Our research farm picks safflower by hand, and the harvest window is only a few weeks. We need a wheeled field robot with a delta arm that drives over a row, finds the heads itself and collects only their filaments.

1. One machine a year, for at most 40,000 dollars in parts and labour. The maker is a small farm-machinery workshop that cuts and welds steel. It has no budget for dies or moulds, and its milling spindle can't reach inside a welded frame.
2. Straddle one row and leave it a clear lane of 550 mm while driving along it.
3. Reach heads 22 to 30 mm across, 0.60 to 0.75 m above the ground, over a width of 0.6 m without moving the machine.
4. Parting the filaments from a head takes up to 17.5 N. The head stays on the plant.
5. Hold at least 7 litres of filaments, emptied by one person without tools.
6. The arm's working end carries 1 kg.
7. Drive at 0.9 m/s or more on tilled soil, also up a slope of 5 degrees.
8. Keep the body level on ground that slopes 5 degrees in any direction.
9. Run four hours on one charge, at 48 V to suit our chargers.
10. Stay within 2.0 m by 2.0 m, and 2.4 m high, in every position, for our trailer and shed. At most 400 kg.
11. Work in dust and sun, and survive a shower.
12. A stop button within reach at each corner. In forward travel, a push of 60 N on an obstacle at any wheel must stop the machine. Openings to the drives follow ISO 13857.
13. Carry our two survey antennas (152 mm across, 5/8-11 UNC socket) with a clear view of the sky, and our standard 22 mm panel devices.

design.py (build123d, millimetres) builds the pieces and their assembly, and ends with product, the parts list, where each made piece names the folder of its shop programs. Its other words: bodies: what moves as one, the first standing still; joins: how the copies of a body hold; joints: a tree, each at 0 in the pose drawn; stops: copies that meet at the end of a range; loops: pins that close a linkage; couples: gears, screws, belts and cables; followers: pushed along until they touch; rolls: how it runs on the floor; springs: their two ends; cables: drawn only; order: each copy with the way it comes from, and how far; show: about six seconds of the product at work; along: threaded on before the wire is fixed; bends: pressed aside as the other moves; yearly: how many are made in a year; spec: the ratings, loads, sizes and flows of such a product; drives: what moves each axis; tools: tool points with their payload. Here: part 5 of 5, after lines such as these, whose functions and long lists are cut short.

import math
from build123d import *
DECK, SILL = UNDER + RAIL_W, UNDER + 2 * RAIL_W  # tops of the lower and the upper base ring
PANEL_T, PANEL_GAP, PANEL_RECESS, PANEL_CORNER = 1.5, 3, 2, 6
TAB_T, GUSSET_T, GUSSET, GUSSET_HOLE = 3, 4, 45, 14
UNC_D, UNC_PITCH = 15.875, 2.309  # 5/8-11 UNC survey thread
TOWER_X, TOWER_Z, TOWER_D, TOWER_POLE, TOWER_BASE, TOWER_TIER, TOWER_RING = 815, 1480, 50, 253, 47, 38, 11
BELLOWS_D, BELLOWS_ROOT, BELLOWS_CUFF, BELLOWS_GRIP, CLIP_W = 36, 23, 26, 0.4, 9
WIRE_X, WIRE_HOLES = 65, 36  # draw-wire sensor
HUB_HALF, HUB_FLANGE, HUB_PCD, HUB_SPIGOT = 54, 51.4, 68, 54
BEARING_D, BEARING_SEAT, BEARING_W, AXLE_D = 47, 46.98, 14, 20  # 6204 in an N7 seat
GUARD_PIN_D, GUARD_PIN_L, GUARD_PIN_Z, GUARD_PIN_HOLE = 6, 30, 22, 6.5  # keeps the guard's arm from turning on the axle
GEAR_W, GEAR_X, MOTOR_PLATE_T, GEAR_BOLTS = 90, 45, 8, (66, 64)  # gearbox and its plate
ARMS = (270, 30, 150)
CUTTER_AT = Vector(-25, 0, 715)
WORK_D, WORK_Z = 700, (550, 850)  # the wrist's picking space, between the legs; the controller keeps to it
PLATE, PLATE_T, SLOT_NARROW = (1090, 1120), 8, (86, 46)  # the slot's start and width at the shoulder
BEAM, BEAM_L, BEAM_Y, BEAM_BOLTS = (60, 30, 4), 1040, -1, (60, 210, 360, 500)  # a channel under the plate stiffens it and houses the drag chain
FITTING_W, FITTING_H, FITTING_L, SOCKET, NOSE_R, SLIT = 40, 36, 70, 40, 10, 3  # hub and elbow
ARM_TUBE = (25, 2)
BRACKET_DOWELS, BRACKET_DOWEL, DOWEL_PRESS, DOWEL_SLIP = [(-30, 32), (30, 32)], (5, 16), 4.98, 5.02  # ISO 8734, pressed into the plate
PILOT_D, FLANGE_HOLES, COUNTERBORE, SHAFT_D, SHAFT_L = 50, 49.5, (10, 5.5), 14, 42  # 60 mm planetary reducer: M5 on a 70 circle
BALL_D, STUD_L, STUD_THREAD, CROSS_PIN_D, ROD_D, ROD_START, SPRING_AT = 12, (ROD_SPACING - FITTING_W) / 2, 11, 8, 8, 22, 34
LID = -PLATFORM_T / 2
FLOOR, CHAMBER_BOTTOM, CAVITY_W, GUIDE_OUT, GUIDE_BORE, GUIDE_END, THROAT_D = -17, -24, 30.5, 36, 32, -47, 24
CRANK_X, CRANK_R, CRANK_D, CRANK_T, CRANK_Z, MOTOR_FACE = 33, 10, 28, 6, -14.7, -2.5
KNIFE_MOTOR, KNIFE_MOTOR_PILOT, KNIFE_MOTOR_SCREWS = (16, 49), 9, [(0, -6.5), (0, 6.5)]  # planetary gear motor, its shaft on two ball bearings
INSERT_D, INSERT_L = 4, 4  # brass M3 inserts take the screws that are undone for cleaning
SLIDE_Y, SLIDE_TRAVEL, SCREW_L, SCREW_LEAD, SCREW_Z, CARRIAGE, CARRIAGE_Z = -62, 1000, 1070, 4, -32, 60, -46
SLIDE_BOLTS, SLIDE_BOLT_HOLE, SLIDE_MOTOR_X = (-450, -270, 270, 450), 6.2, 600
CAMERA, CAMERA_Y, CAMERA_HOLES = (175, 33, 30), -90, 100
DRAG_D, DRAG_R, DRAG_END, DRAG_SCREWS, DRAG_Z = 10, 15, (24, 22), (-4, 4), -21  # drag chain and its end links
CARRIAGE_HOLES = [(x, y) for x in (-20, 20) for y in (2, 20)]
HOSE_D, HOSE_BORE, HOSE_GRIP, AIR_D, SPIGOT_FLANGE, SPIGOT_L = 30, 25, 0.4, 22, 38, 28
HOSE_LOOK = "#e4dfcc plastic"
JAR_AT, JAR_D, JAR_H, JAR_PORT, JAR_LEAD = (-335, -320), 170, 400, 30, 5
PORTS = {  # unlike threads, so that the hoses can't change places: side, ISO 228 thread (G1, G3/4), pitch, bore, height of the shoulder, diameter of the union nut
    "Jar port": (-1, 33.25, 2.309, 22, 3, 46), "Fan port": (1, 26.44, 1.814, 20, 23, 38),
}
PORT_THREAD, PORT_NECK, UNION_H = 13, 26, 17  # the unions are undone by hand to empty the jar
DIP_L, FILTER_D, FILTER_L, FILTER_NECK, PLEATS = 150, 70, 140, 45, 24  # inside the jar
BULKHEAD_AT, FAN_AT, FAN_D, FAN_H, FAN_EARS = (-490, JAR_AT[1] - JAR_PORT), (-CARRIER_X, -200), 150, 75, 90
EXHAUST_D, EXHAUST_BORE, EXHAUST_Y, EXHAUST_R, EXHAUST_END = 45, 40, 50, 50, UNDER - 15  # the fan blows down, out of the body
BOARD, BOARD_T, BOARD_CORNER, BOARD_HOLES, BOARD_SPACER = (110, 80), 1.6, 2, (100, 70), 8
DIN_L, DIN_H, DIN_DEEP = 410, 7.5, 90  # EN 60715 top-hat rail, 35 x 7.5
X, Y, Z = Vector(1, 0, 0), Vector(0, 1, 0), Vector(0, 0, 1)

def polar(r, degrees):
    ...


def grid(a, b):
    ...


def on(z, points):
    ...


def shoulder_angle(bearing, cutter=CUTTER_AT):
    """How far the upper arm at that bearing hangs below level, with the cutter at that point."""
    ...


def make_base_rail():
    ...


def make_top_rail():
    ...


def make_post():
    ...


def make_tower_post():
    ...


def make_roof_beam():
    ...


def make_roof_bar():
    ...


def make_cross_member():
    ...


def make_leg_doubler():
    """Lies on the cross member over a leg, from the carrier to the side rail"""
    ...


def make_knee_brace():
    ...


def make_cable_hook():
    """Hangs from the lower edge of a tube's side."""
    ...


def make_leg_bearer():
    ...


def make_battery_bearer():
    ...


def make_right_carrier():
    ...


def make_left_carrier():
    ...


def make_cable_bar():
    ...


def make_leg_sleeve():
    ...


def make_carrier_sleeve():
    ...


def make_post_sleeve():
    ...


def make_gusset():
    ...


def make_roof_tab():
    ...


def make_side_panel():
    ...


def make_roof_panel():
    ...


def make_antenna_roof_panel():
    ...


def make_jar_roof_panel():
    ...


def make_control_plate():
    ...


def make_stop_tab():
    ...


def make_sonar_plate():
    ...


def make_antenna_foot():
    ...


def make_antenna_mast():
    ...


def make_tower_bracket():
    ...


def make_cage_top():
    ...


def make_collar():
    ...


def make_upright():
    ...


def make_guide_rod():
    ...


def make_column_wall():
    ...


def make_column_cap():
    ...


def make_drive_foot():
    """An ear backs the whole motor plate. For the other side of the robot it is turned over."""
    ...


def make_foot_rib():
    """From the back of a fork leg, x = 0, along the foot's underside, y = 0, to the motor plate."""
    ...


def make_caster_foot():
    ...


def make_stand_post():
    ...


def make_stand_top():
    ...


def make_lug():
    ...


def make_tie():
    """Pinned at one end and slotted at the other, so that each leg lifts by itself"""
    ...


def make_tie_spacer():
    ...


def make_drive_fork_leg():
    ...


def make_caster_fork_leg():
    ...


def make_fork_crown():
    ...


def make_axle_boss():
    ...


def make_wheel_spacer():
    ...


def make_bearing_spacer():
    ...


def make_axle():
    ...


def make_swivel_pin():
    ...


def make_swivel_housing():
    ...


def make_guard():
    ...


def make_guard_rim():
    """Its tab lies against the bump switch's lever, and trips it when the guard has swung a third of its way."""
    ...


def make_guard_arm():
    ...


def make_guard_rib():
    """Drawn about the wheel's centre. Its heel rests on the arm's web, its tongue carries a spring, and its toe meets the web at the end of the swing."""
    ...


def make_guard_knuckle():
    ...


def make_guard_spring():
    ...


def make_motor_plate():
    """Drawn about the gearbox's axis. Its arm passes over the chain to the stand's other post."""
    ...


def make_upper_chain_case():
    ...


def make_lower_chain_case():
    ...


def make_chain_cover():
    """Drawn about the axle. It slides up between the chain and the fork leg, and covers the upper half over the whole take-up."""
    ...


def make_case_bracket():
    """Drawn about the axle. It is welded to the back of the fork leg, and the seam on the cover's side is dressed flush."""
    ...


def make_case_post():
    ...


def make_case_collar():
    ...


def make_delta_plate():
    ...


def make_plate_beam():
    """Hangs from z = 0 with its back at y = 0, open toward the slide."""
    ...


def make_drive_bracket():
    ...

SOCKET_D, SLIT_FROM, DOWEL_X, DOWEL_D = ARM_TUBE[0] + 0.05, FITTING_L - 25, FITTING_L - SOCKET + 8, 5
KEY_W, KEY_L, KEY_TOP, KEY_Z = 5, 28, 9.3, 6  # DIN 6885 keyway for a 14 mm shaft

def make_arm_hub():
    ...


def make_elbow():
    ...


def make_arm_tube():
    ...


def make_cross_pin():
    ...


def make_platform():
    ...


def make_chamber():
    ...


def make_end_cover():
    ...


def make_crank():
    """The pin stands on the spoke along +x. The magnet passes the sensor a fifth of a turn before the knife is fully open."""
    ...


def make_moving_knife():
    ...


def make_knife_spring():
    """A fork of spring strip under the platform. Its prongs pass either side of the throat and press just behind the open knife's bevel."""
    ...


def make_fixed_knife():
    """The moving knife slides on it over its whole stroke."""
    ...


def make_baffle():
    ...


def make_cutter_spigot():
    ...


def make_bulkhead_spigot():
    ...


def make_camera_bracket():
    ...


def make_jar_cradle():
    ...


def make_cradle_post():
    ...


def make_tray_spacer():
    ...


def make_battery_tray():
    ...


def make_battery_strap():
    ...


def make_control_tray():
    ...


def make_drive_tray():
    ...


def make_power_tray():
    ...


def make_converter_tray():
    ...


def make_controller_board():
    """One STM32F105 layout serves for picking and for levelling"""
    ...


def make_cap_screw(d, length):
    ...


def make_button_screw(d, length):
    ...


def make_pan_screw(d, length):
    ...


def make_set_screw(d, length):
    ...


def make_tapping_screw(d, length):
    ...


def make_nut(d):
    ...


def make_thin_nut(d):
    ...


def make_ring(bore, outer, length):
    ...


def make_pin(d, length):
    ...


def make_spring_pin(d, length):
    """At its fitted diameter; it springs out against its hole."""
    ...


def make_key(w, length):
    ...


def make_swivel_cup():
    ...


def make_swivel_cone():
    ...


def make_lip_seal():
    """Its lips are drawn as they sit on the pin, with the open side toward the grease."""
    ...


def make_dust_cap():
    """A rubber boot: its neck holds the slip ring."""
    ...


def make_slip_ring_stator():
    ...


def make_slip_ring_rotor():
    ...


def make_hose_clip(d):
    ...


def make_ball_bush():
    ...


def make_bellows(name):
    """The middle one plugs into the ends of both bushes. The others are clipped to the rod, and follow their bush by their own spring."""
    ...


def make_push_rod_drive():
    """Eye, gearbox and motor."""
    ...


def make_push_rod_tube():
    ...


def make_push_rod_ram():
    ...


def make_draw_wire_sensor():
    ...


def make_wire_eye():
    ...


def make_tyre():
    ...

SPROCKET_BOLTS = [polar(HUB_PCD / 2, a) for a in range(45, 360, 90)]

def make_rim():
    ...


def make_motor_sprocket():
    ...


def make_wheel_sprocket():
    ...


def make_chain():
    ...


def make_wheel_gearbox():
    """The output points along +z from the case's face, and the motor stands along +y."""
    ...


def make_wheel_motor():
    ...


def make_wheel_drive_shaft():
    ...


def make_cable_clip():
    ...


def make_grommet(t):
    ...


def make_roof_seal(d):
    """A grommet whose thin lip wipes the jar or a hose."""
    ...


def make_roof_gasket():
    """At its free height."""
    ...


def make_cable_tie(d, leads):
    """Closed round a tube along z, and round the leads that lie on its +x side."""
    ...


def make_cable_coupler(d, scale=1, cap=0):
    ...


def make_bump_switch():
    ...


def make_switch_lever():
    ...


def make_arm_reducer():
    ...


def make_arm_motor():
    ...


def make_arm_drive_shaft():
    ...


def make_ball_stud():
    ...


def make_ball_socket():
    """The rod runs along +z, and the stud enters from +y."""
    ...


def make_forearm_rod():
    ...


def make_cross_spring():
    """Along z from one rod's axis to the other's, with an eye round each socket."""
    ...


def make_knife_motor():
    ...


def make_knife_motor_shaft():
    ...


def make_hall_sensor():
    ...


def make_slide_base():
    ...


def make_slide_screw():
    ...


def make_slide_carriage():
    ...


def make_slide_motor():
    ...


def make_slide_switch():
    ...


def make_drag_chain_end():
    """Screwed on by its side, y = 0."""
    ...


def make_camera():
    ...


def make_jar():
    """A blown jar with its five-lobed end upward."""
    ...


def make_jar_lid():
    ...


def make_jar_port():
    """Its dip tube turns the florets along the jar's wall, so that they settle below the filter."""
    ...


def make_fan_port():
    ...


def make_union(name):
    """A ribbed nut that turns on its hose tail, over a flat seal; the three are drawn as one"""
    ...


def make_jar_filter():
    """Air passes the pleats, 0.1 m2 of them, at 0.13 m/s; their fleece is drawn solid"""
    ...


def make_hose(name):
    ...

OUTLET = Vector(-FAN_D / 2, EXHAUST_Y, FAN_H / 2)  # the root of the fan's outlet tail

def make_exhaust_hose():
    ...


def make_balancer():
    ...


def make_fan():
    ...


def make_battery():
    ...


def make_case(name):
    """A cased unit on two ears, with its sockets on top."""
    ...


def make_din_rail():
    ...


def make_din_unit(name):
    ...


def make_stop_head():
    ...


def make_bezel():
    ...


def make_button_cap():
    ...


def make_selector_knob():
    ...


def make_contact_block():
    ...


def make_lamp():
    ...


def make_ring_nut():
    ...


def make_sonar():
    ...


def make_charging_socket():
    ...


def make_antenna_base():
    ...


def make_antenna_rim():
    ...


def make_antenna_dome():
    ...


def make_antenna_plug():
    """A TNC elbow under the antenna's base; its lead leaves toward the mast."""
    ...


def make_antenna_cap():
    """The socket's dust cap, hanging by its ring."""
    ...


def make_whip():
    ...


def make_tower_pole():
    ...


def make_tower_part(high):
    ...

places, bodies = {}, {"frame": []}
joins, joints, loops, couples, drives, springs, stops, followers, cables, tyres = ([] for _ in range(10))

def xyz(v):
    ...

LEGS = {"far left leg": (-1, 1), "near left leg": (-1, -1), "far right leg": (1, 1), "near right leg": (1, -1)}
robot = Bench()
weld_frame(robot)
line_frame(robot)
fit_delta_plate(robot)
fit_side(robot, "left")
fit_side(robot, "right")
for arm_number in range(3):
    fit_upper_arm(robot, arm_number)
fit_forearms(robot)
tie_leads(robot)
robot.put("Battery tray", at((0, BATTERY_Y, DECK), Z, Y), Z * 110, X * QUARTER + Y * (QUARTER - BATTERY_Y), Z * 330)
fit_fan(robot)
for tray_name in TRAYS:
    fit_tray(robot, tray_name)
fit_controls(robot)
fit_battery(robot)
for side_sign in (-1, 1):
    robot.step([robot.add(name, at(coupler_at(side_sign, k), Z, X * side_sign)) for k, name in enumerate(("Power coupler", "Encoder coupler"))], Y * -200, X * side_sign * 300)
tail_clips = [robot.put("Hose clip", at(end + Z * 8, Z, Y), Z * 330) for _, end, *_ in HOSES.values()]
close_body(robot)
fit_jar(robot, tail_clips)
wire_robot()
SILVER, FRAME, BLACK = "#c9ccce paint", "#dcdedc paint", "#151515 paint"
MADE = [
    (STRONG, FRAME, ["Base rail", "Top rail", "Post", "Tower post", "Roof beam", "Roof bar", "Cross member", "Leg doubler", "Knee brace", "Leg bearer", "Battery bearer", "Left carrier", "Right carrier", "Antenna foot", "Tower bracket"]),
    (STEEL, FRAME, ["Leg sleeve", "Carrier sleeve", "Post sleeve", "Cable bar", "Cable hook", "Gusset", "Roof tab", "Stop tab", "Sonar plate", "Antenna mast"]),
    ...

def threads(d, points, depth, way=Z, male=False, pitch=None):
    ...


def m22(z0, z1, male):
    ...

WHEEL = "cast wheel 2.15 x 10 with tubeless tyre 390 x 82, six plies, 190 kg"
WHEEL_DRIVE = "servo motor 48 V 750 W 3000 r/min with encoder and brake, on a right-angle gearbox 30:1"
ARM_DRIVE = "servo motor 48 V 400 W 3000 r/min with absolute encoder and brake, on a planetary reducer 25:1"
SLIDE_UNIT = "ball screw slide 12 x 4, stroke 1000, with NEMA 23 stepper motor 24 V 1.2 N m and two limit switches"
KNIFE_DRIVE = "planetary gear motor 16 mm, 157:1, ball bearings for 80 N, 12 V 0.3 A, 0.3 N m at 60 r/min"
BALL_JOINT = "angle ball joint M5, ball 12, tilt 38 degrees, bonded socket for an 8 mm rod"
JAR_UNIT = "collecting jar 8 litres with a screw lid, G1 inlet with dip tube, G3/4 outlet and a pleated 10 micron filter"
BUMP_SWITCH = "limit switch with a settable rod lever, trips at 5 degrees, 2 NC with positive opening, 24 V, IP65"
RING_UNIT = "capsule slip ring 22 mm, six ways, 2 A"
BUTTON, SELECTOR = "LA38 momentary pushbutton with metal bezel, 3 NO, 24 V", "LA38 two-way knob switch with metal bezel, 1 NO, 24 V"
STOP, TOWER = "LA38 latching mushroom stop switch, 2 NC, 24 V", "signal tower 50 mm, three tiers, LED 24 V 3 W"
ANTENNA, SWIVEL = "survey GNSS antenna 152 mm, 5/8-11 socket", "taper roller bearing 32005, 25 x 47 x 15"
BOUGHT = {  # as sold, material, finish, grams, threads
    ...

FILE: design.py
    "Draw-wire sensor": ("draw-wire sensor 500 mm, 24 V, 0 to 10 V", "aluminium", "black paint", 220, threads(4, [(s * WIRE_HOLES / 2, 0, 0) for s in (-1, 1)], 10, -Z)),
    "Wire eye": ("eye bolt M5 x 8", "steel", "zinc steel", 4, threads(5, [(0, 0, 0)], 8, -Z, True)),
    "Swivel cup": (SWIVEL, "bearing steel", "steel", 45), "Swivel cone": (SWIVEL, "bearing steel", "steel", 70),
    "Lip seal": ("rotary shaft seal 32 x 47 x 7, type AS, nbr", "rubber NBR", "black rubber", 15),
    "Dust cap": ("rubber boot, 60 to 22", "rubber NBR", "black rubber", 22),
    "Slip ring stator": (RING_UNIT, "ABS", "black plastic", 12), "Slip ring rotor": (RING_UNIT, "ABS", "black plastic", 3),
    "Rim": (WHEEL, "aluminium", "#26272a paint", 1900, threads(6, on(HUB_FLANGE, SPROCKET_BOLTS), 12, -Z)), "Tyre": (WHEEL, "rubber", "#3b3a38 rubber", 2100),
    "Wheel sprocket": ("plate sprocket 08B-1, 30 teeth, bore 54, four bolts", "steel C45", "blackened steel", 470),
    "Motor sprocket": ("sprocket 08B-1, 15 teeth, bore 20, keyway 6", "steel C45", "blackened steel", 341, threads(6, [(22.5, 0, 14)], 9.7, -X)),
    "Chain": ("roller chain 08B-1, simplex, 82 pitches, riveted endless", "steel", "blackened steel", 730),
    "Wheel gearbox": (WHEEL_DRIVE, "aluminium", BLACK, 3300, [t for s in (-1, 1) for t in threads(8, [(s * GEAR_W / 2, y, z - GEAR_W / 2) for z, y in grid(*GEAR_BOLTS)], 16, X * -s)]),
    "Wheel motor": (WHEEL_DRIVE, "steel", BLACK, 3400), "Wheel drive shaft": (WHEEL_DRIVE, "steel", "steel", 300),
    "Key 6x22": ("parallel key DIN6885 A 6 x 6 x 22, steel C45", "steel C45", "steel", 6), "Key 5x28": ("parallel key DIN6885 A 5 x 5 x 28, steel C45", "steel C45", "steel", 5.3),
    "Dowel 5x16": ("hardened dowel pin 5 m6 x 16, steel, ISO 8734", "hardened steel, 60 HRC", "ground steel", 2.47),
    "Crank pin": ("hardened dowel pin 3 m6 x 8, steel, ISO 8734", "hardened steel, 60 HRC", "ground steel", 0.44),
    "Cable clip": ("self-adhesive cable clip 16 x 16, for 4 mm", "PA6", "white plastic", 1),
    "Rod tie": ("cable tie 2.5 x 100, nylon, 80 N", "PA6", "black plastic", 0.2), "Arm tie": ("cable tie 2.5 x 140, nylon, 80 N", "PA6", "black plastic", 0.4),
    "Drag chain end": ("end link for a drag chain 7 x 7, radius 15, with side fixing and cable grip", "PA6", "black plastic", 4),
    "Balancer": ("spring balancer 0.1 to 0.5 kg with a flange, cord 1.5 m", "ABS", "black plastic", 150),
    "Roof gasket": ("self-adhesive closed-cell EPDM strip 7 x 3, 2930 long", "foam", "black rubber", 10),
    "Jar seal": ("lipped edge seal for 1.5 sheet, closed to a ring of bore 170", "rubber EPDM", "black rubber", 20),
    "Hose seal": ("lipped grommet, bore 30, groove 38 x 1.5", "rubber EPDM", "black rubber", 4),
    "Sealing screw M4x8": ("button head screw M4 x 8 with an O-ring under the head", "stainless steel", "stainless steel", 1.2, threads(4, [(0, 0, 0)], 8, -Z, True)),
    "Power coupler": ("in-line circular coupler 29 mm, 4 poles 60 A and 2 poles 5 A, IP68", "PA6", "#2557a8 plastic", 110),
    "Encoder coupler": ("in-line circular coupler 21 mm, 9 poles, 5 A, IP68, with dust cap", "PA6", "#2557a8 plastic", 50),
    "Grommet": ("push-in cable grommet, bore 12, groove 16 x 1.5", "rubber EPDM", "black rubber", 1),
    "Beam grommet": ("push-in cable grommet, bore 12, groove 16 x 4", "rubber EPDM", "black rubber", 1.2),
    "Spring pin": ("slotted spring pin ISO 8752 5 x 40, heavy duty, 17.54 kN", "spring steel", "oiled spring steel", 3.687),
    "Guard pin": ("slotted spring pin ISO 8752 6 x 30, heavy duty, 26.04 kN", "spring steel", "oiled spring steel", 4),
    "Bump switch": (BUMP_SWITCH, "zinc", "#c9c2b4 paint", 85), "Switch lever": (BUMP_SWITCH, "stainless steel", "stainless steel", 5),
    "Arm reducer": (ARM_DRIVE, "aluminium", "aluminium", 1100, threads(5, on(0, grid(FLANGE_HOLES, FLANGE_HOLES)), 10, -Z)),
    "Arm motor": (ARM_DRIVE, "steel", BLACK, 1600), "Arm drive shaft": (ARM_DRIVE, "steel", "steel", 70),
    "Ball stud": (BALL_JOINT, "steel", "zinc steel", 11, threads(5, [(0, 0, STUD_L)], 8, Z, True)), "Ball socket": (BALL_JOINT, "PA6-GF30", "black plastic", 6),
    "Forearm rod": ("carbon fibre tube 8 x 6, 606 long", "carbon fibre", "black plastic", 21),
    "Cross spring": ("extension spring 0.8 x 7, free length 52, with eyes", "stainless spring steel 301", "stainless steel", 3),
    "Knife motor": (KNIFE_DRIVE, "steel", "black paint", 54, threads(2, on(0, KNIFE_MOTOR_SCREWS), 4.5, -Z)), "Knife motor shaft": (KNIFE_DRIVE, "steel", "steel", 1),
    "Hall sensor": ("Hall proximity sensor M8 x 1, 5 V, NPN open collector", "brass", "chrome", 12, threads(8, [(0, 0, 2)], 31, Z, True, 1)),
    "Slide base": (SLIDE_UNIT, "aluminium", "black anodised aluminium", 3100, threads(5, [(x, 0, 0) for x in SLIDE_BOLTS], 11, -Z)),
    "Slide screw": (SLIDE_UNIT, "bearing steel", "steel", 980), "Slide motor": (SLIDE_UNIT, "steel", BLACK, 700), "Slide switch": (SLIDE_UNIT, "PA6", "black plastic", 12),
    "Slide carriage": (SLIDE_UNIT, "aluminium", "black anodised aluminium", 420, threads(4, on(CARRIAGE_Z, CARRIAGE_HOLES), 6.5) + threads(3, [(x, CARRIAGE / 2, DRAG_Z) for x in DRAG_SCREWS], 10, -Y)),
    "Camera": ("stereo camera 1920 x 1080, 110 x 70 degrees, USB 5 V 2 W", "aluminium", "#2a2b2d paint", 166, threads(4, [(s * CAMERA_HOLES / 2, 0, 0) for s in (-1, 1)], 7, -Z)),
    "Jar": (JAR_UNIT, "PET", "#ead9b8 plastic", 380), "Jar lid": (JAR_UNIT, "PP", "white plastic", 70), "Jar filter": (JAR_UNIT, "PET", "white plastic", 70),
    **{name: (JAR_UNIT, "PP", "#e3c45a plastic", 30, threads(thread, [(0, 0, high)], PORT_THREAD, Z, True, pitch)) for name, (_, thread, pitch, _, high, _) in PORTS.items()},
    **{name: (f"hose tail 25 with a hand union nut {size} and flat seal", "PVC", "grey plastic", 25, threads(thread, [(0, 0, 0)], PORT_THREAD, pitch=pitch))
       for name, size, (_, thread, pitch, *_) in zip(("Suction union", "Fan union"), ("G1", "G3/4"), PORTS.values())},
    "Exhaust hose": ("hose elbow 40 x 45, 90 degrees", "silicone", HOSE_LOOK, 70),
    "Suction hose": ("wire-reinforced suction hose 25 x 30, 700 long", "silicone", HOSE_LOOK, 190), "Fan hose": ("wire-reinforced suction hose 25 x 30, 670 long", "silicone", HOSE_LOOK, 180), "Hose cuff": ("hose cuff 25 x 30", "silicone", HOSE_LOOK, 8),
    "Fan": ("centrifugal suction fan 24 V 120 W, 13 l/s at 4 kPa, with a guarded 40 mm outlet", "aluminium", "#1f9aa0 paint", 1300),
    "Battery": ("LiFePO4 battery 48 V 86 Ah, 100 A, 200 A for 10 s, with BMS protection, thermistor, terminated CAN port, remote switch, fused charging input and handles", "steel", "#5a1a2c paint", 38000),
    "Computer": ("industrial computer J1900, 8 GB, 128 GB, 12 V 20 W, two CAN ports with selectable terminators", "aluminium", "#2a2b2d paint", 1400), "Vision computer": ("vision computer 12 V 30 W, terminated CAN port", "aluminium", "grey paint", 800),
    "Slide controller": ("8-bit controller board in its case, 5 V 1 W", "ABS", "blue plastic", 60), "Satellite receiver": ("two-antenna RTK receiver with radio, 12 V 4 W", "aluminium", "aluminium", 450),
    "Access point": ("wireless access point, 24 V 6 W over Ethernet", "ABS", "white plastic", 200), "Arm driver": ("servo driver 48 V 10 A, 25 A peak, CAN with selectable terminator, brake output, safe torque off", "aluminium", "#23405e paint", 550),
    "Stepper driver": ("stepper driver 24 V 4 A", "aluminium", "#2a2b2d paint", 260), "Wheel driver": ("servo driver 48 V 20 A, 50 A peak, CAN with selectable terminator, brake output, safe torque off", "aluminium", "#23405e paint", 900),
    "Loudspeaker": ("alarm loudspeaker 24 V 5 W", "ABS", "black plastic", 180), "Converter 24 V": ("DC-DC converter 48 V to 24 V 15 A", "aluminium", "aluminium", 850),
    "Converter 12 V": ("DC-DC converter 48 V to 12 V 10 A", "aluminium", "aluminium", 400), "Converter 5 V": ("DC-DC converter 48 V to 5 V 10 A", "aluminium", "aluminium", 270),
    "Tilt sensor": ("two-axis inclinometer, I2C, 5 V", "aluminium", "black paint", 60), "Inertial unit": ("inertial unit 2000 deg/s, 6 g, CAN with selectable terminator, 5 V", "aluminium", "red paint", 80),
    "Module rail": (f"top-hat rail 35 x 7.5, {DIN_L} long", "steel", "zinc steel", 140),
    "Supply terminals": ("fused rail terminals for 24, 12 and 5 V, 3 A a way, with clip", "PA6", "grey plastic", 120), "Safety relay": ("safety relay 24 V, two channels, feedback loop, six contacts, with rail clip", "PA6", "yellow plastic", 380),
    "Relay unit": ("relay unit, coils 12 V 400 ohm, four relays 10 A, with rail clip", "PA6", "green plastic", 160), "Isolator unit": ("optical isolator, eight channels, 3.3 V in, 5 V 20 mA out, with rail clip", "PA6", "green plastic", 70),
    "Remote I/O": ("CAN I/O controller board in a case, 24 V, 16 inputs, 8 relay outputs, with rail clip", "PA6", "#2a2b2d plastic", 220), "Analogue converter": ("analogue to RS485 converter, four channels, with rail clip", "PA6", "blue plastic", 80),
    "Ethernet switch": ("Ethernet switch, five ports, 24 V, one with passive PoE out, with rail clip", "aluminium", "grey paint", 250), "Main breaker": ("DC circuit breaker 100 A, two poles, with rail clip", "PA6", "white plastic", 320),
    "Supply filter": ("DC line filter 100 A, with rail clip", "aluminium", "aluminium", 380), "Fuse block": ("fuse block with fuses 100, 15, 10, 4 and 2 A and a minus bar, with rail clip", "PA6", "white plastic", 240),
    "Contactor": ("DC contactor 100 A, two poles and a mirror contact, coil 24 V, with rail clip", "PA6", "black plastic", 400),
    "Precharge unit": ("precharge unit 48 V, 22 ohm with timer, with rail clip", "PA6", "grey plastic", 90),
    "Drive terminals": ("fused distribution block 48 V 100 A, two ways of 50 A, three of 15 A and a minus bar, with rail clip", "PA6", "grey plastic", 260),
    "Board spacer": ("spacer sleeve 3.2 x 6 x 8, nylon", "PA6", "white plastic", 0.2),
    "Stop head": (STOP, "PA6", "#e0212b plastic", 22, m22(0, -16, True)), "Stop contacts": (STOP, "PA6", "#e9781c plastic", 35, m22(-TAB_T, -18, False)),
    "Button bezel": (BUTTON, "zinc", "chrome", 25, m22(0, -16, True)), "Button contacts": (BUTTON, "PA6", "grey plastic", 30, m22(-TAB_T, -18, False)),
    "Green cap": (BUTTON, "PC", "#0c6b2c plastic", 3), "Yellow cap": (BUTTON, "PC", "#d6a50c plastic", 3),
    "Selector bezel": (SELECTOR, "zinc", "chrome", 25, m22(0, -16, True)), "Selector knob": (SELECTOR, "PA6", "black plastic", 6), "Selector contacts": (SELECTOR, "PA6", "grey plastic", 30, m22(-TAB_T, -18, False)),
    "Power lamp": ("signal lamp 22 mm, LED, 24 V, green", "PC", "#12d88a plastic", 18, m22(0, -28, True)), "Ring nut": ("panel nut M22 x 1.5", "PA6", "black plastic", 2, m22(-TAB_T, -TAB_T - 5, False)),
    "Sonar": ("ultrasonic sensor M22, 12 V, RS232", "ABS", "black plastic", 35, m22(0, -28, True)),
    "Charging socket": ("circular panel socket M22 with cap, two poles, 60 V 25 A", "PA6", "black plastic", 40, m22(0, -28, True)),
    "Antenna base": (ANTENNA, "aluminium", "#9c9a8a paint", 280, threads(UNC_D, [(0, 0, 0)], 20, pitch=UNC_PITCH)), "Antenna dome": (ANTENNA, "ASA", "white plastic", 120),
    "Antenna rim": (ANTENNA, "TPU", "#55524c plastic", 15), "Antenna plug": (ANTENNA, "brass", "chrome", 20), "Antenna cap": (ANTENNA, "rubber EPDM", "black rubber", 3),
    "Radio whip": ("radio whip antenna 433 MHz on a magnet foot", "steel", "#4a4a4a paint", 60),
    "Tower pole": (TOWER, "aluminium", "aluminium", 70, m22(0, -16, True)), "Tower base": (TOWER, "ABS", "black plastic", 70), "Tower ring": (TOWER, "ABS", "black plastic", 8),
    "Green tier": (TOWER, "PC", "#14a01e plastic", 35), "Amber tier": (TOWER, "PC", "#f28a14 plastic", 35), "Red tier": (TOWER, "PC", "#e0212b plastic", 35),
}
STANDARD = {"Screw ": "ISO4762 ", "Button screw ": "ISO7380 ", "Pan screw ": "ISO7045 ", "Set screw ": "ISO4026 ", "Tapping screw ": "TAPPING ", "Lock nut ": "ISO10511 ", "Washer ": "ISO7089 "}

pieces = {name: {"folder": name.lower().replace(" ", "_"), "material": material, "finish": finish} for material, finish, names in MADE for name in names}
pieces.update({name: dict(zip(("bought", "material", "finish", "grams", "threads"), entry)) for name, entry in BOUGHT.items()})

pieces.update({name: {"bought": name.replace(kind, norm)} for name in places for kind, norm in STANDARD.items() if name.startswith(kind)})
pieces.update({"Lock nut M20": {"bought": "ISO10511 M20x1.5"}, "Thin nut M8": {"bought": "ISO4035 M8x1"}, "Insert M3": {"bought": "INSERT M3x4"}, "Magnet": {"bought": "MAGNET 3x2"},
               "Bearing outer ring": {"bought": "BEARING 6204"}, "Bearing inner ring": {"bought": "BEARING 6204"}, "Cover screw, thread lock": {"bought": "ISO4762 M6x16"}})
pieces["Button screw M4x6"]["finish"] = SILVER  # painted over with the panels
for name in ("Cross spring", "Knife spring", "Rod tie", "Arm tie"):
    pieces[name]["flexible"] = True


def copies(name, shape):
    return [place * shape for place in places[name]]


def reach(x, y, z):
    """The three shoulders' turns that bring the cutter to that point."""
    return {f"shoulder {k + 1}": round(shoulder_angle(a, Vector(x, y, z)) - shoulder_angle(a), 1) for k, a in enumerate(ARMS)}


def swivels(degrees):
    return {f"near {side} leg caster": degrees for side in ("left", "right")}


def lifts(*lengths):
    return {name + " lift": mm for name, mm in zip(LEGS, lengths)}


if __name__ == "__main__":
    assembly = Compound(children=[
        *copies("Base rail", make_base_rail()),  # Base rail
        *copies("Top rail", make_top_rail()),  # Top rail
        *copies("Post", make_post()),  # Post
        *copies("Tower post", make_tower_post()),  # Tower post
        *copies("Roof beam", make_roof_beam()),  # Roof beam
        *copies("Roof bar", make_roof_bar()),  # Roof bar
        *copies("Cross member", make_cross_member()),  # Cross member
        *copies("Leg doubler", make_leg_doubler()),  # Leg doubler
        *copies("Knee brace", make_knee_brace()),  # Knee brace
        *copies("Leg bearer", make_leg_bearer()),  # Leg bearer
        *copies("Battery bearer", make_battery_bearer()),  # Battery bearer
        *copies("Left carrier", make_left_carrier()),  # Left carrier
        *copies("Right carrier", make_right_carrier()),  # Right carrier
        *copies("Antenna foot", make_antenna_foot()),  # Antenna foot
        *copies("Tower bracket", make_tower_bracket()),  # Tower bracket
        *copies("Leg sleeve", make_leg_sleeve()),  # Leg sleeve
        *copies("Carrier sleeve", make_carrier_sleeve()),  # Carrier sleeve
        *copies("Post sleeve", make_post_sleeve()),  # Post sleeve
        *copies("Cable bar", make_cable_bar()),  # Cable bar
        *copies("Cable hook", make_cable_hook()),  # Cable hook
        *copies("Gusset", make_gusset()),  # Gusset
        *copies("Roof tab", make_roof_tab()),  # Roof tab
        *copies("Stop tab", make_stop_tab()),  # Stop tab
        *copies("Sonar plate", make_sonar_plate()),  # Sonar plate
        *copies("Antenna mast", make_antenna_mast()),  # Antenna mast
        *copies("Control plate", make_control_plate()),  # Control plate
        *copies("Side panel", make_side_panel()),  # Side panel
        *copies("Roof panel", make_roof_panel()),  # Roof panel
        *copies("Antenna roof panel", make_antenna_roof_panel()),  # Antenna roof panel
        *copies("Jar roof panel", make_jar_roof_panel()),  # Jar roof panel
        *copies("Cage top", make_cage_top()),  # Cage top
        *copies("Upright", make_upright()),  # Upright
        *copies("Drive foot", make_drive_foot()),  # Drive foot
        *copies("Foot rib", make_foot_rib()),  # Foot rib
        *copies("Caster foot", make_caster_foot()),  # Caster foot
        *copies("Motor plate", make_motor_plate()),  # Motor plate
        *copies("Drive fork leg", make_drive_fork_leg()),  # Drive fork leg
        *copies("Caster fork leg", make_caster_fork_leg()),  # Caster fork leg
        *copies("Axle boss", make_axle_boss()),  # Axle boss
        *copies("Swivel pin", make_swivel_pin()),  # Swivel pin
        *copies("Swivel housing", make_swivel_housing()),  # Swivel housing
        *copies("Collar", make_collar()),  # Collar
        *copies("Column wall", make_column_wall()),  # Column wall
        *copies("Column cap", make_column_cap()),  # Column cap
        *copies("Stand post", make_stand_post()),  # Stand post
        *copies("Stand top", make_stand_top()),  # Stand top
        *copies("Lug", make_lug()),  # Lug
        *copies("Tie", make_tie()),  # Tie
        *copies("Tie spacer", make_tie_spacer()),  # Tie spacer
        *copies("Fork crown", make_fork_crown()),  # Fork crown
        *copies("Guard", make_guard()),  # Guard
        *copies("Guard rim", make_guard_rim()),  # Guard rim
        *copies("Guard arm", make_guard_arm()),  # Guard arm
        *copies("Guard rib", make_guard_rib()),  # Guard rib
        *copies("Guard knuckle", make_guard_knuckle()),  # Guard knuckle
        *copies("Guard spring", make_guard_spring()),  # Guard spring
        *copies("Battery tray", make_battery_tray()),  # Battery tray
        *copies("Battery strap", make_battery_strap()),  # Battery strap
        *copies("Guide rod", make_guide_rod()),  # Guide rod
        *copies("Axle", make_axle()),  # Axle
        *copies("Bearing spacer", make_bearing_spacer()),  # Bearing spacer
        *copies("Wheel spacer", make_wheel_spacer()),  # Wheel spacer
        *copies("Cross pin", make_cross_pin()),  # Cross pin
        *copies("Delta plate", make_delta_plate()),  # Delta plate
        *copies("Plate beam", make_plate_beam()),  # Plate beam
        *copies("Drive bracket", make_drive_bracket()),  # Drive bracket
        *copies("Crank", make_crank()),  # Crank
        *copies("Cutter spigot", make_cutter_spigot()),  # Cutter spigot
        *copies("Bulkhead spigot", make_bulkhead_spigot()),  # Bulkhead spigot
        *copies("Cradle post", make_cradle_post()),  # Cradle post
        *copies("Tray spacer", make_tray_spacer()),  # Tray spacer
        *copies("Arm hub", make_arm_hub()),  # Arm hub
        *copies("Elbow", make_elbow()),  # Elbow
        *copies("Arm tube", make_arm_tube()),  # Arm tube
        *copies("End cover", make_end_cover()),  # End cover
        *copies("Camera bracket", make_camera_bracket()),  # Camera bracket
        *copies("Jar cradle", make_jar_cradle()),  # Jar cradle
        *copies("Baffle", make_baffle()),  # Baffle
        *copies("Control tray", make_control_tray()),  # Control tray
        *copies("Drive tray", make_drive_tray()),  # Drive tray
        *copies("Power tray", make_power_tray()),  # Power tray
        *copies("Converter tray", make_converter_tray()),  # Converter tray
        *copies("Platform", make_platform()),  # Platform
        *copies("Chamber", make_chamber()),  # Chamber
        *copies("Moving knife", make_moving_knife()),  # Moving knife
        *copies("Fixed knife", make_fixed_knife()),  # Fixed knife
        *copies("Knife spring", make_knife_spring()),  # Knife spring
        *copies("Controller board", make_controller_board()),  # Controller board
        *copies("Upper chain case", make_upper_chain_case()),  # Upper chain case
        *copies("Lower chain case", make_lower_chain_case()),  # Lower chain case
        *copies("Chain cover", make_chain_cover()),  # Chain cover
        *copies("Case post", make_case_post()),  # Case post
        *copies("Case collar", make_case_collar()),  # Case collar
        *copies("Case bracket", make_case_bracket()),  # Case bracket
        *copies("Ball bush", make_ball_bush()),  # Ball bush
        *copies("Lower bellows", make_bellows("Lower bellows")),  # Lower bellows
        *copies("Middle bellows", make_bellows("Middle bellows")),  # Middle bellows
        *copies("Upper bellows", make_bellows("Upper bellows")),  # Upper bellows
        *copies("Bellows clip", make_hose_clip(BELLOWS_CUFF)),  # Bellows clip
        *copies("Hose clip", make_hose_clip(HOSE_D)),  # Hose clip
        *copies("Exhaust clip", make_hose_clip(EXHAUST_D)),  # Exhaust clip
        *copies("Push rod drive", make_push_rod_drive()),  # Push rod drive
        *copies("Push rod tube", make_push_rod_tube()),  # Push rod tube
        *copies("Push rod ram", make_push_rod_ram()),  # Push rod ram
        *copies("Draw-wire sensor", make_draw_wire_sensor()),  # Draw-wire sensor
        *copies("Wire eye", make_wire_eye()),  # Wire eye
        *copies("Swivel cup", make_swivel_cup()),  # Swivel cup
        *copies("Swivel cone", make_swivel_cone()),  # Swivel cone
        *copies("Lip seal", make_lip_seal()),  # Lip seal
        *copies("Dust cap", make_dust_cap()),  # Dust cap
        *copies("Slip ring stator", make_slip_ring_stator()),  # Slip ring stator
        *copies("Slip ring rotor", make_slip_ring_rotor()),  # Slip ring rotor
        *copies("Rim", make_rim()),  # Rim
        *copies("Tyre", make_tyre()),  # Tyre
        *copies("Wheel sprocket", make_wheel_sprocket()),  # Wheel sprocket
        *copies("Motor sprocket", make_motor_sprocket()),  # Motor sprocket
        *copies("Chain", make_chain()),  # Chain
        *copies("Wheel gearbox", make_wheel_gearbox()),  # Wheel gearbox
        *copies("Wheel motor", make_wheel_motor()),  # Wheel motor
        *copies("Wheel drive shaft", make_wheel_drive_shaft()),  # Wheel drive shaft
        *copies("Key 6x22", make_key(6, 22)),  # Key 6x22
        *copies("Key 5x28", make_key(KEY_W, KEY_L)),  # Key 5x28
        *copies("Dowel 5x16", make_pin(*BRACKET_DOWEL)),  # Dowel 5x16
        *copies("Cable clip", make_cable_clip()),  # Cable clip
        *copies("Rod tie", make_cable_tie(ROD_D, 1)),  # Rod tie
        *copies("Arm tie", make_cable_tie(ARM_TUBE[0], 2)),  # Arm tie
        *copies("Drag chain end", make_drag_chain_end()),  # Drag chain end
        *copies("Balancer", make_balancer()),  # Balancer
        *copies("Roof gasket", make_roof_gasket()),  # Roof gasket
        *copies("Jar seal", make_roof_seal(JAR_D)),  # Jar seal
        *copies("Hose seal", make_roof_seal(HOSE_D)),  # Hose seal
        *copies("Sealing screw M4x8", make_button_screw(4, 8)),  # Sealing screw M4x8
        *copies("Power coupler", make_cable_coupler(10, scale=1.3)),  # Power coupler
        *copies("Encoder coupler", make_cable_coupler(7, cap=24)),  # Encoder coupler
        *copies("Grommet", make_grommet(PANEL_T)),  # Grommet
        *copies("Beam grommet", make_grommet(BEAM[2])),  # Beam grommet
        *copies("Spring pin", make_spring_pin(DOWEL_D, FITTING_W)),  # Spring pin
        *copies("Guard pin", make_spring_pin(GUARD_PIN_D, GUARD_PIN_L)),  # Guard pin
        *copies("Bump switch", make_bump_switch()),  # Bump switch
        *copies("Switch lever", make_switch_lever()),  # Switch lever
        *copies("Arm reducer", make_arm_reducer()),  # Arm reducer
        *copies("Arm motor", make_arm_motor()),  # Arm motor
        *copies("Arm drive shaft", make_arm_drive_shaft()),  # Arm drive shaft
        *copies("Ball stud", make_ball_stud()),  # Ball stud
        *copies("Ball socket", make_ball_socket()),  # Ball socket
        *copies("Forearm rod", make_forearm_rod()),  # Forearm rod
        *copies("Cross spring", make_cross_spring()),  # Cross spring
        *copies("Knife motor", make_knife_motor()),  # Knife motor
        *copies("Knife motor shaft", make_knife_motor_shaft()),  # Knife motor shaft
        *copies("Hall sensor", make_hall_sensor()),  # Hall sensor
        *copies("Slide base", make_slide_base()),  # Slide base
        *copies("Slide screw", make_slide_screw()),  # Slide screw
        *copies("Slide motor", make_slide_motor()),  # Slide motor
        *copies("Slide switch", make_slide_switch()),  # Slide switch
        *copies("Slide carriage", make_slide_carriage()),  # Slide carriage
        *copies("Camera", make_camera()),  # Camera
        *copies("Jar", make_jar()),  # Jar
        *copies("Jar lid", make_jar_lid()),  # Jar lid
        *copies("Jar port", make_jar_port()),  # Jar port
        *copies("Fan port", make_fan_port()),  # Fan port
        *copies("Suction union", make_union("Jar port")),  # Suction union
        *copies("Fan union", make_union("Fan port")),  # Fan union
        *copies("Exhaust hose", make_exhaust_hose()),  # Exhaust hose
        *copies("Jar filter", make_jar_filter()),  # Jar filter
        *copies("Suction hose", make_hose("Suction hose")),  # Suction hose
        *copies("Fan hose", make_hose("Fan hose")),  # Fan hose
        *copies("Hose cuff", make_ring(HOSE_BORE - HOSE_GRIP, HOSE_D, SPIGOT_L)),  # Hose cuff
        *copies("Fan", make_fan()),  # Fan
        *copies("Battery", make_battery()),  # Battery
        *copies("Computer", make_case("Computer")),  # Computer
        *copies("Vision computer", make_case("Vision computer")),  # Vision computer
        *copies("Slide controller", make_case("Slide controller")),  # Slide controller
        *copies("Satellite receiver", make_case("Satellite receiver")),  # Satellite receiver
        *copies("Access point", make_case("Access point")),  # Access point
        *copies("Arm driver", make_case("Arm driver")),  # Arm driver
        *copies("Stepper driver", make_case("Stepper driver")),  # Stepper driver
        *copies("Wheel driver", make_case("Wheel driver")),  # Wheel driver
        *copies("Loudspeaker", make_case("Loudspeaker")),  # Loudspeaker
        *copies("Converter 24 V", make_case("Converter 24 V")),  # Converter 24 V
        *copies("Converter 12 V", make_case("Converter 12 V")),  # Converter 12 V
        *copies("Converter 5 V", make_case("Converter 5 V")),  # Converter 5 V
        *copies("Tilt sensor", make_case("Tilt sensor")),  # Tilt sensor
        *copies("Inertial unit", make_case("Inertial unit")),  # Inertial unit
        *copies("Module rail", make_din_rail()),  # Module rail
        *copies("Supply terminals", make_din_unit("Supply terminals")),  # Supply terminals
        *copies("Safety relay", make_din_unit("Safety relay")),  # Safety relay
        *copies("Relay unit", make_din_unit("Relay unit")),  # Relay unit
        *copies("Isolator unit", make_din_unit("Isolator unit")),  # Isolator unit
        *copies("Remote I/O", make_din_unit("Remote I/O")),  # Remote I/O
        *copies("Analogue converter", make_din_unit("Analogue converter")),  # Analogue converter
        *copies("Ethernet switch", make_din_unit("Ethernet switch")),  # Ethernet switch
        *copies("Main breaker", make_din_unit("Main breaker")),  # Main breaker
        *copies("Supply filter", make_din_unit("Supply filter")),  # Supply filter
        *copies("Fuse block", make_din_unit("Fuse block")),  # Fuse block
        *copies("Contactor", make_din_unit("Contactor")),  # Contactor
        *copies("Precharge unit", make_din_unit("Precharge unit")),  # Precharge unit
        *copies("Drive terminals", make_din_unit("Drive terminals")),  # Drive terminals
        *copies("Board spacer", make_ring(3.2, 6, BOARD_SPACER)),  # Board spacer
        *copies("Stop head", make_stop_head()),  # Stop head
        *copies("Stop contacts", make_contact_block()),  # Stop contacts
        *copies("Button bezel", make_bezel()),  # Button bezel
        *copies("Button contacts", make_contact_block()),  # Button contacts
        *copies("Green cap", make_button_cap()),  # Green cap
        *copies("Yellow cap", make_button_cap()),  # Yellow cap
        *copies("Selector bezel", make_bezel()),  # Selector bezel
        *copies("Selector knob", make_selector_knob()),  # Selector knob
        *copies("Selector contacts", make_contact_block()),  # Selector contacts
        *copies("Power lamp", make_lamp()),  # Power lamp
        *copies("Ring nut", make_ring_nut()),  # Ring nut
        *copies("Sonar", make_sonar()),  # Sonar
        *copies("Charging socket", make_charging_socket()),  # Charging socket
        *copies("Antenna base", make_antenna_base()),  # Antenna base
        *copies("Antenna dome", make_antenna_dome()),  # Antenna dome
        *copies("Antenna rim", make_antenna_rim()),  # Antenna rim
        *copies("Antenna plug", make_antenna_plug()),  # Antenna plug
        *copies("Antenna cap", make_antenna_cap()),  # Antenna cap
        *copies("Radio whip", make_whip()),  # Radio whip
        *copies("Tower pole", make_tower_pole()),  # Tower pole
        *copies("Tower base", make_tower_part(TOWER_BASE)),  # Tower base
        *copies("Tower ring", make_tower_part(TOWER_RING)),  # Tower ring
        *copies("Green tier", make_tower_part(TOWER_TIER)),  # Green tier
        *copies("Amber tier", make_tower_part(TOWER_TIER)),  # Amber tier
        *copies("Red tier", make_tower_part(TOWER_TIER)),  # Red tier
        *copies("Screw M4x6", make_cap_screw(4, 6)),  # Screw M4x6
        *copies("Screw M5x12", make_cap_screw(5, 12)),  # Screw M5x12
        *copies("Screw M6x16", make_cap_screw(6, 16)),  # Screw M6x16
        *copies("Screw M5x16", make_cap_screw(5, 16)),  # Screw M5x16
        *copies("Screw M4x8", make_cap_screw(4, 8)),  # Screw M4x8
        *copies("Screw M6x70", make_cap_screw(6, 70)),  # Screw M6x70
        *copies("Screw M6x40", make_cap_screw(6, 40)),  # Screw M6x40
        *copies("Screw M5x40", make_cap_screw(5, 40)),  # Screw M5x40
        *copies("Screw M8x30", make_cap_screw(8, 30)),  # Screw M8x30
        *copies("Screw M8x25", make_cap_screw(8, 25)),  # Screw M8x25
        *copies("Screw M8x45", make_cap_screw(8, 45)),  # Screw M8x45
        *copies("Lock nut M8", make_nut(8)),  # Lock nut M8
        *copies("Screw M4x16", make_cap_screw(4, 16)),  # Screw M4x16
        *copies("Set screw M6x10", make_set_screw(6, 10)),  # Set screw M6x10
        *copies("Set screw M5x8", make_set_screw(5, 8)),  # Set screw M5x8
        *copies("Cover screw, thread lock", make_cap_screw(6, 16)),  # Cover screw, thread lock
        *copies("Washer M6", make_ring(6.4, 12, 1.6)),  # Washer M6
        *copies("Washer M8", make_ring(8.4, 16, 1.6)),  # Washer M8
        *copies("Pan screw M4x45", make_pan_screw(4, 45)),  # Pan screw M4x45
        *copies("Pan screw M4x40", make_pan_screw(4, 40)),  # Pan screw M4x40
        *copies("Pan screw M3x20", make_pan_screw(3, 20)),  # Pan screw M3x20
        *copies("Pan screw M3x10", make_pan_screw(3, 10)),  # Pan screw M3x10
        *copies("Insert M3", make_ring(3, INSERT_D, -INSERT_L)),  # Insert M3
        *copies("Lock nut M20", make_nut(20)),  # Lock nut M20
        *copies("Screw M12x200", make_cap_screw(12, 200)),  # Screw M12x200
        *copies("Lock nut M12", make_nut(12)),  # Lock nut M12
        *copies("Washer M20", make_ring(21, 37, 3)),  # Washer M20
        *copies("Screw M4x30", make_cap_screw(4, 30)),  # Screw M4x30
        *copies("Screw M2x6", make_cap_screw(2, 6)),  # Screw M2x6
        *copies("Screw M3x30", make_cap_screw(3, 30)),  # Screw M3x30
        *copies("Screw M4x10", make_cap_screw(4, 10)),  # Screw M4x10
        *copies("Screw M5x20", make_cap_screw(5, 20)),  # Screw M5x20
        *copies("Screw M8x90", make_cap_screw(8, 90)),  # Screw M8x90
        *copies("Set screw M3x12", make_set_screw(3, 12)),  # Set screw M3x12
        *copies("Tapping screw 2.2x6.5", make_tapping_screw(2.2, 6.5)),  # Tapping screw 2.2x6.5
        *copies("Screw M6x45", make_cap_screw(6, 45)),  # Screw M6x45
        *copies("Screw M4x5", make_cap_screw(4, 5)),  # Screw M4x5
        *copies("Screw M3x14", make_cap_screw(3, 14)),  # Screw M3x14
        *copies("Screw M6x12", make_cap_screw(6, 12)),  # Screw M6x12
        *copies("Lock nut M6", make_nut(6)),  # Lock nut M6
        *copies("Button screw M4x6", make_button_screw(4, 6)),  # Button screw M4x6
        *copies("Button screw M6x16", make_button_screw(6, 16)),  # Button screw M6x16
        *copies("Screw M5x35", make_cap_screw(5, 35)),  # Screw M5x35
        *copies("Lock nut M5", make_nut(5)),  # Lock nut M5
        *copies("Thin nut M8", make_thin_nut(8)),  # Thin nut M8
        *copies("Crank pin", make_pin(3, 8)),  # Crank pin
        *copies("Magnet", make_pin(3, 2)),  # Magnet
        *copies("Bearing outer ring", make_ring(29.2, BEARING_D, BEARING_W)),  # Bearing outer ring
        *copies("Bearing inner ring", make_ring(AXLE_D, 28.6, BEARING_W)),  # Bearing inner ring
    ])

product = {
    "name": "Safflower picking robot",
    "yearly": 1,
    "pieces": pieces,
    "bodies": bodies,
    "joins": joins,
    "joints": joints,
    "loops": loops,
    "couples": couples,
    "drives": drives,
    "springs": springs,  # the cross springs, the guards' springs, and the bellows, which stand squeezed
    "bends": [["Knife spring-1", "Moving knife-1"]],
    "stops": stops,
    "followers": followers,
    "cables": cables,
    "rolls": {"along": [0, 1, 0], "wheels": tyres},
    "tools": [{"on": "Chamber-1", "at": xyz(CUTTER_AT + Z * GUIDE_END), "payload_kg": 1}],
    "order": robot.steps,
    "show": [
        {"move": {"roll": 300, **swivels(20)}, "seconds": 0.8},
        {"move": {"roll": 600, **swivels(0)}, "seconds": 0.8},
        {"move": lifts(-45, 0, 0, 0), "seconds": 0.4},
        {"move": lifts(0, -45, 0, 0), "seconds": 0.4},
        {"move": lifts(0, 0, -45, 0), "seconds": 0.4},
        {"move": lifts(0, 0, 0, -45), "seconds": 0.4},
        {"move": lifts(0, 0, 0, 0), "seconds": 0.4},
        {"move": {"camera slide": -450}, "seconds": 0.7},
        {"move": {"camera slide": 450}, "seconds": 1},
        {"move": reach(*polar(WORK_D / 2, -15), WORK_Z[1]), "seconds": 0.6},
        {"move": reach(*polar(WORK_D / 2, -15), 720), "seconds": 0.6},
        {"move": {"knife crank": 360}, "seconds": 0.4},
        {"move": reach(-200, 150, 780), "seconds": 0.7},
        {"move": reach(-200, 150, WORK_Z[0]), "seconds": 0.6},
        {"move": {"knife crank": 720}, "seconds": 0.4},
        {"move": {**reach(*CUTTER_AT), "camera slide": 0}, "seconds": 1},
    ],
    "spec": {
        "grams": 340000,
        "volts": 48,
        "work": [{"drive": "knife crank", "by": "motor", "out": "knife", "travel": 2 * CRANK_R, "newtons": 17.5, "rated": 300}],
        "flows": [
            {"of": "air", "bar": 0.04, "in": xyz(CUTTER_AT + Z * (GUIDE_END + 3)), "out": xyz(CUTTER_AT + Z * (SPIGOT_L - LID - 3)), "open": {"knife crank": -90}, "bore": 15},
            {"of": "air", "bar": 0.04, "in": [*BULKHEAD_AT, DECK - PLATE_T - SPIGOT_L + 3], "out": [*JAR_AT, DECK + JAR_H / 2], "bore": 20},
            {"of": "air", "bar": 0.04, "in": [JAR_AT[0], JAR_AT[1] + JAR_PORT, DECK + JAR_H - FILTER_L], "out": [FAN_AT[0] + OUTLET.X - SPIGOT_L - EXHAUST_R, FAN_AT[1] + EXHAUST_Y, EXHAUST_END + 3], "bore": 18},
        ],
    },
}
